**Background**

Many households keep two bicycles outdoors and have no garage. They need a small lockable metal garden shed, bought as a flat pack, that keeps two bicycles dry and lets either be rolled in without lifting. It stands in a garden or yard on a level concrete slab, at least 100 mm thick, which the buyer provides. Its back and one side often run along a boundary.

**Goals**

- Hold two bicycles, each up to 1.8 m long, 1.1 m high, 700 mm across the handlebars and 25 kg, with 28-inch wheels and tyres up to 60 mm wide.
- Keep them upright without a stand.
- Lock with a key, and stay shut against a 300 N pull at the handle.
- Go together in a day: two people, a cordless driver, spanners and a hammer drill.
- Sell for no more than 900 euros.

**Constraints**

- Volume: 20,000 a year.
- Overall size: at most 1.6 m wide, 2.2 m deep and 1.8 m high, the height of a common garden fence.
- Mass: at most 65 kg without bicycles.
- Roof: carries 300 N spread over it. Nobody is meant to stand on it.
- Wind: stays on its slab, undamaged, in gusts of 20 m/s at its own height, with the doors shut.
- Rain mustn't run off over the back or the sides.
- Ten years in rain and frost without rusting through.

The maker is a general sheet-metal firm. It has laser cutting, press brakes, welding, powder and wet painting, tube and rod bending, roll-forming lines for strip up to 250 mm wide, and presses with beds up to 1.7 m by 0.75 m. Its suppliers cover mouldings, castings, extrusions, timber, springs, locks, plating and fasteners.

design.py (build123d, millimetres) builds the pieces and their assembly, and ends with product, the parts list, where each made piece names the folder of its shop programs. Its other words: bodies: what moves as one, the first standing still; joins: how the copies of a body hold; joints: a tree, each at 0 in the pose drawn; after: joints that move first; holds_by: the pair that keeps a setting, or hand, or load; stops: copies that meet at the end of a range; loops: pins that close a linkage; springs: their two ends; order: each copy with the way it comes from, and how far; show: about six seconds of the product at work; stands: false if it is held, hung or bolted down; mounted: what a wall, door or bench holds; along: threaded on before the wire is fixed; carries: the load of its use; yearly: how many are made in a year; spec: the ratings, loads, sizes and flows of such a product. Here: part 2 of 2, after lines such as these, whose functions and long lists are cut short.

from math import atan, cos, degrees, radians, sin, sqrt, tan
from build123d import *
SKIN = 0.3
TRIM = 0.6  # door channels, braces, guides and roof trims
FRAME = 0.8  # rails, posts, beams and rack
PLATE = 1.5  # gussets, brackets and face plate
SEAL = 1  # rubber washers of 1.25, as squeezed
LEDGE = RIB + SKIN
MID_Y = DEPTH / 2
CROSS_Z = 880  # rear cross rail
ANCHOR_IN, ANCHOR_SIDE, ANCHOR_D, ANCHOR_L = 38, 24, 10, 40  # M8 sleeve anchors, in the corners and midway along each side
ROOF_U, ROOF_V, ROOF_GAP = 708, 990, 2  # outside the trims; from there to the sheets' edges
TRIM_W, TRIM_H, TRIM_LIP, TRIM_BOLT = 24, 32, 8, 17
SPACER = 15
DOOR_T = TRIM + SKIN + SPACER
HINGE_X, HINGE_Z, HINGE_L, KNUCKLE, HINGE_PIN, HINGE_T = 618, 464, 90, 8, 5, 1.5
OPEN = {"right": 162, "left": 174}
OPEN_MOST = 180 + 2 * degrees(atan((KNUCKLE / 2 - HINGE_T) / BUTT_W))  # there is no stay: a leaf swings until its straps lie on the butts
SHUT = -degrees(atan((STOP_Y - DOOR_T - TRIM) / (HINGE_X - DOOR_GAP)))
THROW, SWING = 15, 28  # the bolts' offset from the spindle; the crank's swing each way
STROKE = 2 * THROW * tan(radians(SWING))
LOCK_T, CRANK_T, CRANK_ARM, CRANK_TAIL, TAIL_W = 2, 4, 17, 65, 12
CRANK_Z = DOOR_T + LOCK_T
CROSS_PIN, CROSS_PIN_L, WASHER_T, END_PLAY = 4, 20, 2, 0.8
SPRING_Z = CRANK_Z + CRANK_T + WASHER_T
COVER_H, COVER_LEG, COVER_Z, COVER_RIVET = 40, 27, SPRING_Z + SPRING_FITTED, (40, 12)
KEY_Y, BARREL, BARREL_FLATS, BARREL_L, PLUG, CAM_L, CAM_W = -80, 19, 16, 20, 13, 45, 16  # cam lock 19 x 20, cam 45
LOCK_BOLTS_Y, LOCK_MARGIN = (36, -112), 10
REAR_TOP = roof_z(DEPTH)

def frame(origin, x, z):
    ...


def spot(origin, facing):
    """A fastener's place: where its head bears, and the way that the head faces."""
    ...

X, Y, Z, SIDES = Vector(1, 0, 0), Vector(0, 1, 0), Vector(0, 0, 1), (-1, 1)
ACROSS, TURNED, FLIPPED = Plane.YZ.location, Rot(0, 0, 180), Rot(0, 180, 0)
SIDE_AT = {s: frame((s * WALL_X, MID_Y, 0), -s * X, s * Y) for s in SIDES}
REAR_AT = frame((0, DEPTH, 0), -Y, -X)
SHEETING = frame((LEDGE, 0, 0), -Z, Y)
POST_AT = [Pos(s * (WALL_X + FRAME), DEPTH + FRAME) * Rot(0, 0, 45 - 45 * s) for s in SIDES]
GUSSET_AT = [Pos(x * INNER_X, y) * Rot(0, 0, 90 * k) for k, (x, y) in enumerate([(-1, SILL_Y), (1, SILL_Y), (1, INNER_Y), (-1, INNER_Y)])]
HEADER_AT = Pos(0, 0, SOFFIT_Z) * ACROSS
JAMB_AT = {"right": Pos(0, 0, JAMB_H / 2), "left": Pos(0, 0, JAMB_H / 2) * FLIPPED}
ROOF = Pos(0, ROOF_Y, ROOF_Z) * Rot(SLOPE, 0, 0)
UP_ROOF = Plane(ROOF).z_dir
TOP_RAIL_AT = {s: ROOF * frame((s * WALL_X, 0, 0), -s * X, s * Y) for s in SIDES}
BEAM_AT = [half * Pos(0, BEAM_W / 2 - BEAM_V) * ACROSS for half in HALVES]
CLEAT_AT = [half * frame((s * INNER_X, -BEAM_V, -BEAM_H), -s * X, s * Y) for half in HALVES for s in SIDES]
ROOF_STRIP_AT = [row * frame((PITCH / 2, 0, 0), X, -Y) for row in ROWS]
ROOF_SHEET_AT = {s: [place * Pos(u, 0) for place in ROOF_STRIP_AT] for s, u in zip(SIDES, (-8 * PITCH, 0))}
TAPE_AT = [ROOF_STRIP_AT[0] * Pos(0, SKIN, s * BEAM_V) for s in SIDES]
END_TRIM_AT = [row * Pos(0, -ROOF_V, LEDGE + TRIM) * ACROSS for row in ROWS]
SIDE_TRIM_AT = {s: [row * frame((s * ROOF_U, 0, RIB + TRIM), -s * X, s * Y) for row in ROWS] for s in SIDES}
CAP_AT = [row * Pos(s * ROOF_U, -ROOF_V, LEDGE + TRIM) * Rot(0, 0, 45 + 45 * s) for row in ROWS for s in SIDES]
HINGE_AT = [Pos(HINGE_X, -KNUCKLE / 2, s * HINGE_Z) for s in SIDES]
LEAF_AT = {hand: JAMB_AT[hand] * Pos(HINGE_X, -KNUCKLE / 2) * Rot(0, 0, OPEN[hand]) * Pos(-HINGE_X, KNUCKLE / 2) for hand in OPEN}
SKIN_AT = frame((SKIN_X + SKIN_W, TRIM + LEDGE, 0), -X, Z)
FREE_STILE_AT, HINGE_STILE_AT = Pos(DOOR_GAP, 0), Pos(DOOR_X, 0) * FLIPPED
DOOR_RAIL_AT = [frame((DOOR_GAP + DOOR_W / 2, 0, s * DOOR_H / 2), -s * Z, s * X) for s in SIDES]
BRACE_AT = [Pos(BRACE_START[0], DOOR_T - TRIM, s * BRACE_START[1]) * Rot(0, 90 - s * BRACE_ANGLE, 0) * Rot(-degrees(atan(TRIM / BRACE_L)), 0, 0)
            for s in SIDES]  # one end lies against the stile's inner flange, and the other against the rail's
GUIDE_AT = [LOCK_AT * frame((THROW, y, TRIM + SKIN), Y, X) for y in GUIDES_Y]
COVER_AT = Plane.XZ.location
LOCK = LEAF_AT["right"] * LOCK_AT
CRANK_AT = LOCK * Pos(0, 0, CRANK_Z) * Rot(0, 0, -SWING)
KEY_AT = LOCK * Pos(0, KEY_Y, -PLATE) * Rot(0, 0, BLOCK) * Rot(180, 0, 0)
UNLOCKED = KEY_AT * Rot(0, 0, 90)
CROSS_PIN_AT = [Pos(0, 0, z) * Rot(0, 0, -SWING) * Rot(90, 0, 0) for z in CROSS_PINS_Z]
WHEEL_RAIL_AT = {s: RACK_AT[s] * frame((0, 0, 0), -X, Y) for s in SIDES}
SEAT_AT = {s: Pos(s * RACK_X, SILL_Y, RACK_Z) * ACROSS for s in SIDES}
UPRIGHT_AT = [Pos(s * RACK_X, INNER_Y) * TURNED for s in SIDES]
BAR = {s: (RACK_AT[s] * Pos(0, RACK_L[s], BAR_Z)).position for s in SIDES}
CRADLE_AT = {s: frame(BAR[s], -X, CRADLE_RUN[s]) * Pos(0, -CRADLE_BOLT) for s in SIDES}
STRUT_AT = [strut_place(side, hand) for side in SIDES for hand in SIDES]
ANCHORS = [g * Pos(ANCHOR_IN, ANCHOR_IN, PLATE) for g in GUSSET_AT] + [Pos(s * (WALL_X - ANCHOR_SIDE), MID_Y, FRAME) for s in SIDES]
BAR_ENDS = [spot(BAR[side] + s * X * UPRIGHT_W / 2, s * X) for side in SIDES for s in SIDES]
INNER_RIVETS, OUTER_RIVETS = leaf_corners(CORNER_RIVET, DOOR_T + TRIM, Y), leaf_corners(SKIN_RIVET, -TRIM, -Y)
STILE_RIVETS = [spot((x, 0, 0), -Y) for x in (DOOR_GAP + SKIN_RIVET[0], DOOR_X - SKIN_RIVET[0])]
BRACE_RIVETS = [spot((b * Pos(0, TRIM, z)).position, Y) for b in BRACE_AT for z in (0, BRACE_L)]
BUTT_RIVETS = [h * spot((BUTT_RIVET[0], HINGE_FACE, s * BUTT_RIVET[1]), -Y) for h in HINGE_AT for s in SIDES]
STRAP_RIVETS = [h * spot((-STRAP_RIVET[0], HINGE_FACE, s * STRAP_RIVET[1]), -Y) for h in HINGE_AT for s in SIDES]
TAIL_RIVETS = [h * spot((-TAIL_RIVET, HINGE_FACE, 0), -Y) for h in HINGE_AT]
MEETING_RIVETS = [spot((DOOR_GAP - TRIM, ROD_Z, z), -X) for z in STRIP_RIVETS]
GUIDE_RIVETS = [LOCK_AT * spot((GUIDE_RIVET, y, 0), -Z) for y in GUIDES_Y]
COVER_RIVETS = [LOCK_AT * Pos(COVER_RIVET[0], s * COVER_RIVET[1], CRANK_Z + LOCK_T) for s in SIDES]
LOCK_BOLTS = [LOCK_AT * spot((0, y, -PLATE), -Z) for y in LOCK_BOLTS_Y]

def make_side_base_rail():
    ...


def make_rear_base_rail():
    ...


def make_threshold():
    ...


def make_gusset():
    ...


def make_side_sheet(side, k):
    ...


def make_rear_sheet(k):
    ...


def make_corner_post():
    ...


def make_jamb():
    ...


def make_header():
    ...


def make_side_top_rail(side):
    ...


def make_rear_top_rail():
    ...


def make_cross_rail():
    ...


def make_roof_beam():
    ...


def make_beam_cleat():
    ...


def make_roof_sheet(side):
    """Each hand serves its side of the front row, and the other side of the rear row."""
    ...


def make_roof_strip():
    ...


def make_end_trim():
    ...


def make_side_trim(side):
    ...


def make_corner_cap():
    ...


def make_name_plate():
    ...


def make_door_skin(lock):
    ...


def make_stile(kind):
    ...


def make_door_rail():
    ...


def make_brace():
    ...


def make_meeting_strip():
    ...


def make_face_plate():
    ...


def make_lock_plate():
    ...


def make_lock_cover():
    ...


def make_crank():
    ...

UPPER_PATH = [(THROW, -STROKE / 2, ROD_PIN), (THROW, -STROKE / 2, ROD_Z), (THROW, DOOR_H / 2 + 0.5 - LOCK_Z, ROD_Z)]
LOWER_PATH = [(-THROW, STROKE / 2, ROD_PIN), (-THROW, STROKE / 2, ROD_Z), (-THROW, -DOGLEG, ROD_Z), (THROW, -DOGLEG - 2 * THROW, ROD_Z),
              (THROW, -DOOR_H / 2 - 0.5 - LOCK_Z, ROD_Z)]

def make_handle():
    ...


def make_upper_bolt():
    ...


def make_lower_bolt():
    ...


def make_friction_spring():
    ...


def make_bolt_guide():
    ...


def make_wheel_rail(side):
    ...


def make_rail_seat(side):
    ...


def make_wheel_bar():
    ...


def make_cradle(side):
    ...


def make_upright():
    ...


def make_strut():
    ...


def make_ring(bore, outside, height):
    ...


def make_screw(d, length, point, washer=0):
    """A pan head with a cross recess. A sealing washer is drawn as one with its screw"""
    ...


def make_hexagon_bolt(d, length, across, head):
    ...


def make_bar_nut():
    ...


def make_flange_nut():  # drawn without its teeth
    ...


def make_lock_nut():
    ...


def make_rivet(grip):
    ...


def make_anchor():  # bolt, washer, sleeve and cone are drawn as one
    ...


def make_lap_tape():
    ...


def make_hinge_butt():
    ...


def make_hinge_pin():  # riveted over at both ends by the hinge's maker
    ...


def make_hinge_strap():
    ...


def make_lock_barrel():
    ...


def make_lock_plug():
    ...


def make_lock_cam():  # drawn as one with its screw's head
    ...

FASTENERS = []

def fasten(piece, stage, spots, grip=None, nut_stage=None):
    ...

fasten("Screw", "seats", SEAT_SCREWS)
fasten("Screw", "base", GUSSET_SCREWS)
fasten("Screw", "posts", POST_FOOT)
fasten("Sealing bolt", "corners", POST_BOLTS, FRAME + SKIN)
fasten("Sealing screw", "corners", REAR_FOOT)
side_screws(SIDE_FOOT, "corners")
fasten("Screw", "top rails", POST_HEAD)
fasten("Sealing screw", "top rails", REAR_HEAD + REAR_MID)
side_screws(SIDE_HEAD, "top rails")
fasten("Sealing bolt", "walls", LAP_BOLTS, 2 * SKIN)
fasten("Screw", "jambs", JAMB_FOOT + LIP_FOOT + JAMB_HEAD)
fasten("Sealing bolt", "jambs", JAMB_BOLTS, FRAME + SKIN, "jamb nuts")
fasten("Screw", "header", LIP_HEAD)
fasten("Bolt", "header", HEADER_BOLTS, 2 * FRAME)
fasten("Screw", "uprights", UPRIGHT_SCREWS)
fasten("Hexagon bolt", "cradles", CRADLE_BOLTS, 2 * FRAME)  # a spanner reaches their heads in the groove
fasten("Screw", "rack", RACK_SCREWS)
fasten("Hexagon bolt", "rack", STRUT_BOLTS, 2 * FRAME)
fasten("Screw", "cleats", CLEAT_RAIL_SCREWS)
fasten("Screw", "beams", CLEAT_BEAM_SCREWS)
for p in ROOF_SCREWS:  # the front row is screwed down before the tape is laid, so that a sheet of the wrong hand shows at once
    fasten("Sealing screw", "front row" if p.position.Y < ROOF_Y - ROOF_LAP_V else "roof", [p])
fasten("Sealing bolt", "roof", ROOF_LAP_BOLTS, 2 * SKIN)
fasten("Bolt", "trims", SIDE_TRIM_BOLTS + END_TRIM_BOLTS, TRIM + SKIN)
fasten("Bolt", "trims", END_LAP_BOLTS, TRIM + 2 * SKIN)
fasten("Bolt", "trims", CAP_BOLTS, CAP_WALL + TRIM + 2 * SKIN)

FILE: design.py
GRIPS = {"Skin rivet": TRIM + SKIN, "Channel rivet": 2 * TRIM, "Corner rivet": 2 * TRIM + SKIN, "Hinge rivet": HINGE_T + FRAME,
         "Strap rivet": HINGE_T + TRIM + SKIN, "Cover rivet": 2 * LOCK_T + TRIM}

for hand, leaf in LEAF_AT.items():
    for rivet, spots in (("Skin rivet", STILE_RIVETS), ("Channel rivet", INNER_RIVETS), ("Corner rivet", OUTER_RIVETS), ("Brace rivet", BRACE_RIVETS)):
        fasten(rivet, hand + " leaf", [leaf * p for p in spots])
    fasten("Hinge rivet", hand + " butts", [JAMB_AT[hand] * p for p in BUTT_RIVETS])
    fasten("Strap rivet", hand + " straps", [leaf * p for p in STRAP_RIVETS + TAIL_RIVETS])
fasten("Corner rivet", "right leaf", [LEAF_AT["right"] * p for p in GUIDE_RIVETS])
fasten("Lock bolt", "lock plate", [LEAF_AT["right"] * p for p in LOCK_BOLTS], PLATE + CRANK_Z)
fasten("Cover rivet", "lock cover", [LEAF_AT["right"] * p for p in COVER_RIVETS])
fasten("Channel rivet", "meeting strip", [LEAF_AT["right"] * p for p in MEETING_RIVETS])


def places(piece):
    return [p for name, _, p in FASTENERS if name == piece]


SLAB = Pos(0, 0, ANCHOR_L - FRAME)  # the shed stands on a slab, and its anchors reach this far into it


def copies(part, at, within=(Pos(),)):
    return [SLAB * outer * place * part for outer in within for place in at]


if __name__ == "__main__":
    LEAVES, RIGHT, LEFT = LEAF_AT.values(), LEAF_AT["right"], LEAF_AT["left"]
    assembly = Compound(children=[
        *copies(make_side_base_rail(), SIDE_AT.values()),  # Side base rail
        SLAB * REAR_AT * make_rear_base_rail(),  # Rear base rail-1
        SLAB * ACROSS * make_threshold(),  # Threshold-1
        *copies(make_gusset(), GUSSET_AT),  # Gusset
        SLAB * SIDE_AT[-1] * SHEETING * make_side_sheet(-1, 0),  # Left front sheet-1
        SLAB * SIDE_AT[-1] * SHEETING * make_side_sheet(-1, 1),  # Left middle sheet-1
        SLAB * SIDE_AT[-1] * SHEETING * make_side_sheet(-1, 2),  # Left rear sheet-1
        SLAB * SIDE_AT[1] * SHEETING * make_side_sheet(1, 2),  # Right front sheet-1
        SLAB * SIDE_AT[1] * SHEETING * make_side_sheet(1, 1),  # Right middle sheet-1
        SLAB * SIDE_AT[1] * SHEETING * make_side_sheet(1, 0),  # Right rear sheet-1
        SLAB * REAR_AT * SHEETING * make_rear_sheet(0),  # Back left sheet-1
        SLAB * REAR_AT * SHEETING * make_rear_sheet(1),  # Back right sheet-1
        *copies(make_corner_post(), POST_AT),  # Corner post
        *copies(make_jamb(), JAMB_AT.values()),  # Jamb
        SLAB * HEADER_AT * make_header(),  # Header-1
        SLAB * TOP_RAIL_AT[-1] * make_side_top_rail(-1),  # Left top rail-1
        SLAB * TOP_RAIL_AT[1] * make_side_top_rail(1),  # Right top rail-1
        SLAB * REAR_AT * Pos(0, REAR_TOP) * make_rear_top_rail(),  # Rear top rail-1
        SLAB * REAR_AT * Pos(0, CROSS_Z) * make_cross_rail(),  # Cross rail-1
        *copies(make_beam_cleat(), CLEAT_AT),  # Beam cleat
        *copies(make_roof_beam(), BEAM_AT),  # Roof beam
        *copies(make_roof_sheet(1), ROOF_SHEET_AT[1]),  # Roof sheet
        *copies(make_roof_sheet(-1), ROOF_SHEET_AT[-1]),  # Mirrored roof sheet
        *copies(make_roof_strip(), ROOF_STRIP_AT),  # Roof middle sheet
        *copies(make_lap_tape(), TAPE_AT),  # Lap tape
        *copies(make_end_trim(), END_TRIM_AT),  # End trim
        *copies(make_side_trim(-1), SIDE_TRIM_AT[-1]),  # Side trim A
        *copies(make_side_trim(1), SIDE_TRIM_AT[1]),  # Side trim B
        *copies(make_corner_cap(), CAP_AT),  # Corner cap
        SLAB * ROOF * frame((0, -ROOF_V, LEDGE + TRIM - TRIM_H / 2), X, -Y) * make_name_plate(),  # Name plate-1
        *copies(make_upright(), UPRIGHT_AT),  # Upright
        SLAB * SEAT_AT[-1] * make_rail_seat(-1),  # High rail seat-1
        SLAB * SEAT_AT[1] * make_rail_seat(1),  # Low rail seat-1
        SLAB * WHEEL_RAIL_AT[-1] * make_wheel_rail(-1),  # High wheel rail-1
        SLAB * WHEEL_RAIL_AT[1] * make_wheel_rail(1),  # Low wheel rail-1
        SLAB * CRADLE_AT[-1] * make_cradle(-1),  # High cradle-1
        SLAB * CRADLE_AT[1] * make_cradle(1),  # Low cradle-1
        *copies(make_wheel_bar(), [spot(p, X) for p in BAR.values()]),  # Wheel bar
        *copies(make_strut(), STRUT_AT),  # Wheel strut
        SLAB * RIGHT * SKIN_AT * make_door_skin(True),  # Right door skin-1
        SLAB * LEFT * SKIN_AT * make_door_skin(False),  # Left door skin-1
        SLAB * RIGHT * FREE_STILE_AT * make_stile("lock"),  # Lock stile-1
        SLAB * LEFT * FREE_STILE_AT * make_stile("free"),  # Free stile-1
        *copies(make_stile("hinge"), [HINGE_STILE_AT], LEAVES),  # Hinge stile
        *copies(make_door_rail(), DOOR_RAIL_AT, LEAVES),  # Door rail
        *copies(make_brace(), BRACE_AT, LEAVES),  # Brace
        SLAB * RIGHT * FREE_STILE_AT * make_meeting_strip(),  # Meeting strip-1
        *copies(make_hinge_butt(), HINGE_AT, JAMB_AT.values()),  # Hinge butt
        *copies(make_hinge_strap(), HINGE_AT, LEAVES),  # Hinge strap
        *copies(make_hinge_pin(), [Pos((jamb * h).position) for jamb in JAMB_AT.values() for h in HINGE_AT]),  # Hinge pin
        SLAB * LOCK * Pos(0, 0, -PLATE) * make_face_plate(),  # Face plate-1
        SLAB * LOCK * Pos(0, 0, DOOR_T) * make_lock_plate(),  # Lock plate-1
        SLAB * LOCK * COVER_AT * make_lock_cover(),  # Lock cover-1
        SLAB * CRANK_AT * make_crank(),  # Crank-1
        SLAB * LOCK * make_handle(),  # Handle-1
        SLAB * LOCK * make_upper_bolt(),  # Upper shoot bolt-1
        SLAB * LOCK * make_lower_bolt(),  # Lower shoot bolt-1
        *copies(make_bolt_guide(), GUIDE_AT, [RIGHT]),  # Bolt guide
        *copies(Pos(0, 0, -CROSS_PIN_L / 2) * make_ring(2.4, CROSS_PIN, CROSS_PIN_L), CROSS_PIN_AT, [LOCK]),  # Cross pin
        *copies(make_ring(10.5, 20, WASHER_T), [Pos(0, 0, z - WASHER_T) for z in (SPRING_Z, -PLATE)], [LOCK]),  # Washer
        SLAB * LOCK * Pos(0, 0, SPRING_Z) * make_friction_spring(),  # Friction spring-1
        *copies(make_ring(4.3, 8, SPACER), [Pos(0, y, TRIM + SKIN) for y in LOCK_BOLTS_Y], [LOCK]),  # Spacer
        SLAB * KEY_AT * make_lock_barrel(),  # Cam lock barrel-1
        SLAB * UNLOCKED * make_lock_plug(),  # Cam lock plug-1
        SLAB * UNLOCKED * make_lock_cam(),  # Cam lock cam-1
        SLAB * LOCK * Pos(0, KEY_Y, TRIM + SKIN) * make_lock_nut(),  # Cam lock nut-1
        *copies(make_anchor(), ANCHORS),  # Anchor
        *copies(make_screw(4.2, 9.5, (2.8, 3.2)), places("Screw")),  # Screw
        *copies(make_screw(4.2, 9.5, (2.8, 3.2), SEAL), places("Sealing screw")),  # Sealing screw
        *copies(make_screw(4, 10, (3.1, 0.5)), places("Bolt")),  # Bolt
        *copies(make_screw(4, 10, (3.1, 0.5), SEAL), places("Sealing bolt")),  # Sealing bolt
        *copies(make_screw(4, 25, (3.1, 0.5)), places("Lock bolt")),  # Lock bolt
        *copies(make_hexagon_bolt(4, 10, 7, 2.8), places("Hexagon bolt")),  # Hexagon bolt
        *copies(make_hexagon_bolt(5, 80, 8, 3.5), BAR_ENDS[::2]),  # Bar bolt
        *copies(make_bar_nut(), BAR_ENDS[1::2]),  # Bar nut
        *copies(make_flange_nut(), places("Nut")),  # Nut
        *copies(make_rivet(GRIPS["Skin rivet"]), places("Skin rivet")),  # Skin rivet
        *copies(make_rivet(GRIPS["Channel rivet"]), places("Channel rivet")),  # Channel rivet
        *copies(make_rivet(GRIPS["Channel rivet"]), places("Brace rivet")),  # Brace rivet
        *copies(make_rivet(GRIPS["Corner rivet"]), places("Corner rivet")),  # Corner rivet
        *copies(make_rivet(GRIPS["Hinge rivet"]), places("Hinge rivet")),  # Hinge rivet
        *copies(make_rivet(GRIPS["Strap rivet"]), places("Strap rivet")),  # Strap rivet
        *copies(make_rivet(GRIPS["Cover rivet"]), places("Cover rivet")),  # Cover rivet
    ])


def named(piece, *numbers):
    return [f"{piece}-{n}" for n in numbers]


def fasteners(*stages):
    """The copies that go in at these stages, each with its place."""
    pieces = dict.fromkeys(name for name, _, _ in FASTENERS)
    return [(f"{piece}-{n}", p) for piece in pieces for n, (_, stage, p) in enumerate([f for f in FASTENERS if f[0] == piece], 1) if stage in stages]


def put(names, way, travel=60):
    return {"put": names, "from": Vector(way), "travel": travel}


def drive(stage):
    """Steps that put in a stage's fasteners along their own axes, the nuts last."""
    steps = {}
    for name, p in fasteners(stage):
        steps.setdefault((name.startswith("Nut"), *(round(c, 5) for c in Plane(p).z_dir)), []).append(name)
    return [put(steps[key], key[1:], 30) for key in sorted(steps)]


def tuck(stage):
    """Steps for fasteners that sit in a nook, and are brought from the middle of the shed."""
    return [{"put": [name], "path": [12 * Plane(p).z_dir, (Vector(0, MID_Y, p.position.Z) - p.position) / 4]} for name, p in fasteners(stage)]


def leaf_steps(hand, k):
    """Builds a leaf on the bench; k counts the leaves from 0."""
    leaf, lock, pair = Plane(LEAF_AT[hand]), hand == "right", (2 * k + 1, 2 * k + 2)
    guides = [put(named("Bolt guide", 3, 4), INWARD)]
    bolts = [put(["Face plate-1"], -INWARD), put(["Cam lock barrel-1", "Cam lock plug-1"], -INWARD), put(["Cam lock nut-1"], INWARD),
             put(["Lower shoot bolt-1"], Z, 1400), put(["Upper shoot bolt-1"], INWARD), put(named("Bolt guide", 1, 2), Z, 700)]
    return [{"put": ["Right door skin-1" if lock else "Left door skin-1"]}, *guides * lock, put(named("Brace", *pair), leaf.y_dir),
            put(["Lock stile-1" if lock else "Free stile-1"], -leaf.x_dir, 80), put(named("Hinge stile", k + 1), leaf.x_dir, 80), *bolts * lock,
            *[put(named("Door rail", n), s * leaf.z_dir, 80) for n, s in zip(pair, SIDES)],
            *drive(hand + " leaf"), *LOCK_STEPS * lock]


def door_groups(hand, k):
    """The maker rivets each leaf to its jamb, so that no part of a hinge can be undone from outside."""
    hinges = [put([f"Hinge {part}-{2 * k + n}" for part in ("butt", "strap", "pin")], -Y) for n in (1, 2)]
    return [{"group": hand + " leaf", "steps": leaf_steps(hand, k)},
            {"group": hand + " door", "steps": [{"put": named("Jamb", k + 1)}, *hinges, *drive(hand + " butts"),
                                                put([f"@{hand} leaf"], Plane(LEAF_AT[hand]).y_dir), *drive(hand + " straps")]}]


INWARD = Plane(LOCK).z_dir
LOCK_STEPS = [
    put(named("Spacer", 1, 2), INWARD), put(["Lock plate-1"], INWARD), *drive("lock plate"), put(["Cam lock cam-1"], INWARD),
    put(["Washer-2"], -INWARD), put(["Handle-1"], -INWARD), put(named("Cross pin", 1, 2), Plane(CRANK_AT).y_dir, 20), put(["Crank-1"], INWARD),
    put(["Washer-1"], INWARD), put(["Friction spring-1"], INWARD), put(["Lock cover-1"], INWARD), *drive("lock cover"),
    put(["Meeting strip-1"], -Plane(LEAF_AT["right"]).x_dir), *drive("meeting strip")]
ORDER = [
    # The base stands on blocks until the screws at its foot are driven, and is anchored only then
    {"put": ["Threshold-1"]}, put(["High rail seat-1", "Low rail seat-1"], Y), *drive("seats"),
    put(named("Gusset", 1, 2), Z), put(named("Side base rail", 1, 2), Z), put(named("Gusset", 3, 4), Z), put(["Rear base rail-1"], Z), *drive("base"),
    # The rear corners stand by themselves; every later sheet is screwed at head and foot as it goes up
    put(named("Corner post", 1, 2), Y), *drive("posts"), put(["Left rear sheet-1", "Right rear sheet-1"], Z, 1600),
    put(["Back left sheet-1"], Z, 1600), put(["Back right sheet-1"], Z, 1600), *drive("corners"),
    put(["Rear top rail-1"], Z), put(["Left top rail-1", "Right top rail-1"], Z), put(["Cross rail-1"], -Y), *drive("top rails"),
    put(["Left front sheet-1"], -X), put(["Left middle sheet-1"], -X), put(["Right front sheet-1"], X), put(["Right middle sheet-1"], X), *drive("walls"),
    *door_groups("left", 1), put(["@left door"], -Y), *door_groups("right", 0), put(["@right door"], -Y), *drive("jambs"), *tuck("jamb nuts"),
    put(["Header-1"], Z), *drive("header"), put(named("Anchor", *range(1, 7)), Z),
    put(named("Upright", 1, 2), -Y), *drive("uprights"), put(["High cradle-1", "Low cradle-1"], -Y), *drive("cradles"),
    put(["High wheel rail-1", "Low wheel rail-1"], Z), put(named("Wheel bar", 1, 2), Z), put(named("Wheel strut", 1, 3), -X), put(named("Wheel strut", 2, 4), X),
    put(named("Bar bolt", 1, 2), -X, 90), put(named("Bar nut", 1, 2), X, 20), *drive("rack"),
    put(named("Beam cleat", 1, 4), X), put(named("Beam cleat", 2, 3), -X), *drive("cleats"), put(named("Roof beam", 1, 2), UP_ROOF, 80), *tuck("beams"),
    put(["Roof sheet-1", "Mirrored roof sheet-1"], UP_ROOF), put(["Roof middle sheet-1"], UP_ROOF), *drive("front row"),
    put(named("Lap tape", 1, 2), UP_ROOF), put(["Roof sheet-2", "Mirrored roof sheet-2"], UP_ROOF), put(["Roof middle sheet-2"], UP_ROOF), *drive("roof"),
    put(["Side trim A-1", "Side trim B-2"], -X), put(["Side trim B-1", "Side trim A-2"], X),
    put(["End trim-1"], -Plane(ROOF).y_dir), put(["End trim-2"], Plane(ROOF).y_dir),
    put(named("Corner cap", 1, 2, 3, 4), UP_ROOF), *drive("trims"), put(["Name plate-1"], -Y)]


def leaf_body(k, *stages):
    return [f"Hinge stile-{k + 1}", *[c for piece in ("Door rail", "Brace", "Hinge strap") for c in named(piece, 2 * k + 1, 2 * k + 2)],
            *[name for name, _ in fasteners(*stages)]]


def made(names, finish, material="galvanised steel DX51D", **more):
    return {name: {"folder": name.lower().replace(" ", "_"), "material": material, "finish": finish, **more} for name in names}


def bought(name, finish="zinc steel", material="zinc steel", **more):
    return {"bought": name, "finish": finish, "material": material, **more}


def standard(name):
    """Zinc flake keeps these from rusting, and suits the galvanised sheet that they bear on."""
    return {"bought": name, "finish": "zinc flake"}


def point(place):
    return (SLAB * place).position


def thread(male, d, pitch, end):
    return [{"male": male, "d": d, "pitch": pitch, "from": [0, 0, 0], "to": [0, 0, end]}]


DARK, PALE = "#3b4049 paint", "#b4bcba paint"
HINGE, CAM_LOCK = "tee hinge 90 x 115 x 1.5 with riveted pin, black steel", "keyed cam lock M19 x 20, straight cam 45"
TAPPING, SEALED = "tapping screw ISO 7049 ST4.2 x 9.5-F, blunt", ", with EPDM washer 10 x 1.25"
STAINLESS = ("stainless steel", "stainless steel 304")
SHUT_AT = {hand: SHUT - OPEN[hand] for hand in OPEN}
product = {
    "name": "Steel shed for two bicycles",
    "yearly": 20000,
    "pieces": {
        **made(["Left front sheet", "Left middle sheet", "Left rear sheet", "Right door skin", "Left door skin"], PALE),
        **made(["Right front sheet", "Right middle sheet", "Right rear sheet", "Back left sheet", "Back right sheet",
                "Roof sheet", "Mirrored roof sheet", "Roof middle sheet",
                "Corner post", "Jamb", "End trim", "Side trim A", "Side trim B", "Lock stile", "Free stile", "Hinge stile", "Door rail", "Meeting strip"], DARK),
        **made(["High wheel rail", "Low wheel rail", "High cradle", "Low cradle"], "#2c3630 paint"),
        **made(["Side base rail", "Rear base rail", "Threshold", "Gusset", "Header", "Left top rail", "Right top rail", "Rear top rail", "Cross rail",
                "Beam cleat", "Roof beam", "Upright", "High rail seat", "Low rail seat", "Wheel strut", "Brace", "Face plate", "Lock plate",
                "Lock cover", "Crank", "Bolt guide"], "zinc steel"),
        **made(["Handle", "Upper shoot bolt", "Lower shoot bolt"], "zinc steel", "cold-heading steel C10C"),
        **made(["Friction spring"], *STAINLESS),
        **made(["Corner cap"], "#33373e plastic", "ASA"),
        **made(["Name plate"], "aluminium", "aluminium 1050-H14"),
        **made(["Wheel bar"], "aluminium", "aluminium 6063-T6"),
        "Hinge butt": bought(HINGE, "black paint", grams=27),
        "Hinge strap": bought(HINGE, "black paint", grams=53),
        "Hinge pin": bought(HINGE, "black paint", grams=14),

        "Cam lock barrel": bought(CAM_LOCK, "chrome", "zinc die-cast", grams=21, threads=thread(True, BARREL, 1, -BARREL_L)),
        "Cam lock plug": bought(CAM_LOCK, "nickel", "zinc die-cast", grams=24),
        "Cam lock cam": bought(CAM_LOCK, grams=13),
        "Cam lock nut": bought(CAM_LOCK, grams=3.2, threads=thread(False, BARREL, 1, 3)),
        "Cross pin": bought("spring pin ISO 8752 4 x 20, stainless", *STAINLESS, grams=1.2),  # drawn without its slot
        "Spacer": bought("plain spacer M4 x 15, bore 4.3, outside 8, zinc steel", grams=4.2),
        "Lap tape": bought("butyl sealing tape 20 x 1, from the roll", "black rubber", "rubber", grams=35),
        "Anchor": bought("sleeve anchor M8 x 40, sleeve 10, for concrete", grams=32),
        "Screw": bought(TAPPING, grams=1.6, threads=thread(True, 4.2, -1.4, -9.5)),
        "Sealing screw": bought(TAPPING + SEALED, grams=1.8, threads=thread(True, 4.2, -1.4, SEAL - 9.5)),
        "Bolt": standard("ISO7045 M4x10"),
        "Sealing bolt": bought("pan head screw ISO 7045 M4 x 10" + SEALED, grams=2, threads=thread(True, 4, 0.7, SEAL - 10)),
        "Lock bolt": standard("ISO7045 M4x25"),
        "Hexagon bolt": standard("ISO4017 M4x10"),
        "Bar bolt": standard("ISO4017 M5x80"),
        "Bar nut": standard("ISO7040 M5"),
        "Nut": bought("self-locking nut M4 with serrated flange 10", grams=1.3, threads=thread(False, 4, 0.7, 4.6)),
        "Washer": standard("ISO7089 M10"),
        "Brace rivet": bought("blind rivet ISO 15983 3.2 x 6, stainless, with dark grey head", DARK, STAINLESS[1], grams=0.6, set=True),
        **{name: bought(f"blind rivet ISO 15983 3.2 x {6 if grip <= 3 else 8}, stainless", *STAINLESS, grams=0.6, set=True) for name, grip in GRIPS.items()}},
    "bodies": {
        "shed": ["Threshold-1"],
        "left leaf": ["Left door skin-1", "Free stile-1", *leaf_body(1, "left leaf", "left straps")],
        "right leaf": ["Right door skin-1", "Lock stile-1", "Meeting strip-1", "Face plate-1", "Lock plate-1", "Lock cover-1", "Friction spring-1",
                       "Cam lock barrel-1", "Cam lock nut-1", *named("Spacer", 1, 2), *named("Bolt guide", 1, 2, 3, 4),
                       *leaf_body(0, "right leaf", "right straps", "lock plate", "lock cover", "meeting strip")],
        "handle": ["Handle-1", "Crank-1", *named("Cross pin", 1, 2), *named("Washer", 1, 2)],  # the outer washer only rides on the spindle
        "upper bolt": ["Upper shoot bolt-1"],
        "lower bolt": ["Lower shoot bolt-1"],
        "key": ["Cam lock plug-1", "Cam lock cam-1"]},
    "joins": [["Cross pin-1", "Handle-1", "press"], ["Cross pin-2", "Handle-1", "press"], ["Name plate-1", "End trim-1", "glue"]],
    "joints": [
        *[{"name": hand + " door", "type": "hinge", "on": "shed", "moves": hand + " leaf", "at": point(JAMB_AT[hand] * HINGE_AT[0]),
           "axis": Plane(JAMB_AT[hand]).z_dir, "range": [SHUT_AT[hand], OPEN_MOST - OPEN[hand]], "holds_by": "hand"} for hand in OPEN],
        {"name": "handle", "type": "hinge", "on": "right leaf", "moves": "handle", "at": point(LOCK), "axis": INWARD, "range": [0, 2 * SWING],
         "holds_by": ["Friction spring-1", "Washer-1"]},
        {"name": "upper bolt", "type": "slide", "on": "right leaf", "moves": "upper bolt", "at": point(LOCK * Pos(UPPER_PATH[1])), "axis": Z, "range": [0, STROKE]},
        {"name": "lower bolt", "type": "slide", "on": "right leaf", "moves": "lower bolt", "at": point(LOCK * Pos(LOWER_PATH[3])), "axis": -Z, "range": [0, STROKE]},
        {"name": "key", "type": "hinge", "on": "right leaf", "moves": "key", "at": point(KEY_AT), "axis": INWARD, "range": [0, 90],
         "after": {"handle": 2 * SWING}, "holds_by": ["Cam lock plug-1", "Cam lock barrel-1"]}],
    "loops": [{"between": ["handle", body], "type": "slot", "at": point(LOCK * Pos(*path[0][:2], CRANK_Z + CRANK_T / 2)), "axis": INWARD,
               "along": Plane(CRANK_AT).x_dir} for body, path in (("upper bolt", UPPER_PATH), ("lower bolt", LOWER_PATH))],
    "stops": [{"joint": "left door", "at": SHUT_AT["left"], "between": ["Door rail-4", "Threshold-1"]},
              {"joint": "right door", "at": SHUT_AT["right"], "between": ["Door rail-1", "Threshold-1"]},
              *[{"joint": "handle", "at": at, "between": ["Upper shoot bolt-1", "Lock plate-1"]} for at in (0, 2 * SWING)]],
    "springs": [{"copy": "Friction spring-1", "from": ["handle", point(LOCK * Pos(0, 0, SPRING_Z))], "to": ["right leaf", point(LOCK * Pos(0, 0, COVER_Z))]}],
    "order": ORDER,
    "show": [{"move": {"left door": SHUT_AT["left"]}, "seconds": 1.2}, {"move": {"right door": SHUT_AT["right"]}, "seconds": 1.2},
             {"move": {"handle": 2 * SWING}, "seconds": 0.6}, {"move": {"key": 90}, "seconds": 0.5}, {"move": {"key": 0}, "seconds": 0.4},
             {"move": {"handle": 0}, "seconds": 0.5}, {"move": {"right door": 0}, "seconds": 1}, {"move": {"left door": 0}, "seconds": 1}],
    "carries": [{"on": named("Roof sheet", 1, 2) + named("Mirrored roof sheet", 1, 2) + named("Roof middle sheet", 1, 2), "newtons": 300},
                {"on": ["High wheel rail-1"], "newtons": 250}, {"on": ["Low wheel rail-1"], "newtons": 250}],
    "stands": False,
    "mounted": [*named("Anchor", *range(1, 7)), *named("Gusset", 1, 2, 3, 4), *named("Side base rail", 1, 2)],  # the anchors, and what they clamp to the slab
    "spec": {"work": [{"drive": "handle", "by": "hand", "out": bolt, "travel": 15, "newtons": 40} for bolt in ("upper bolt", "lower bolt")]},
}
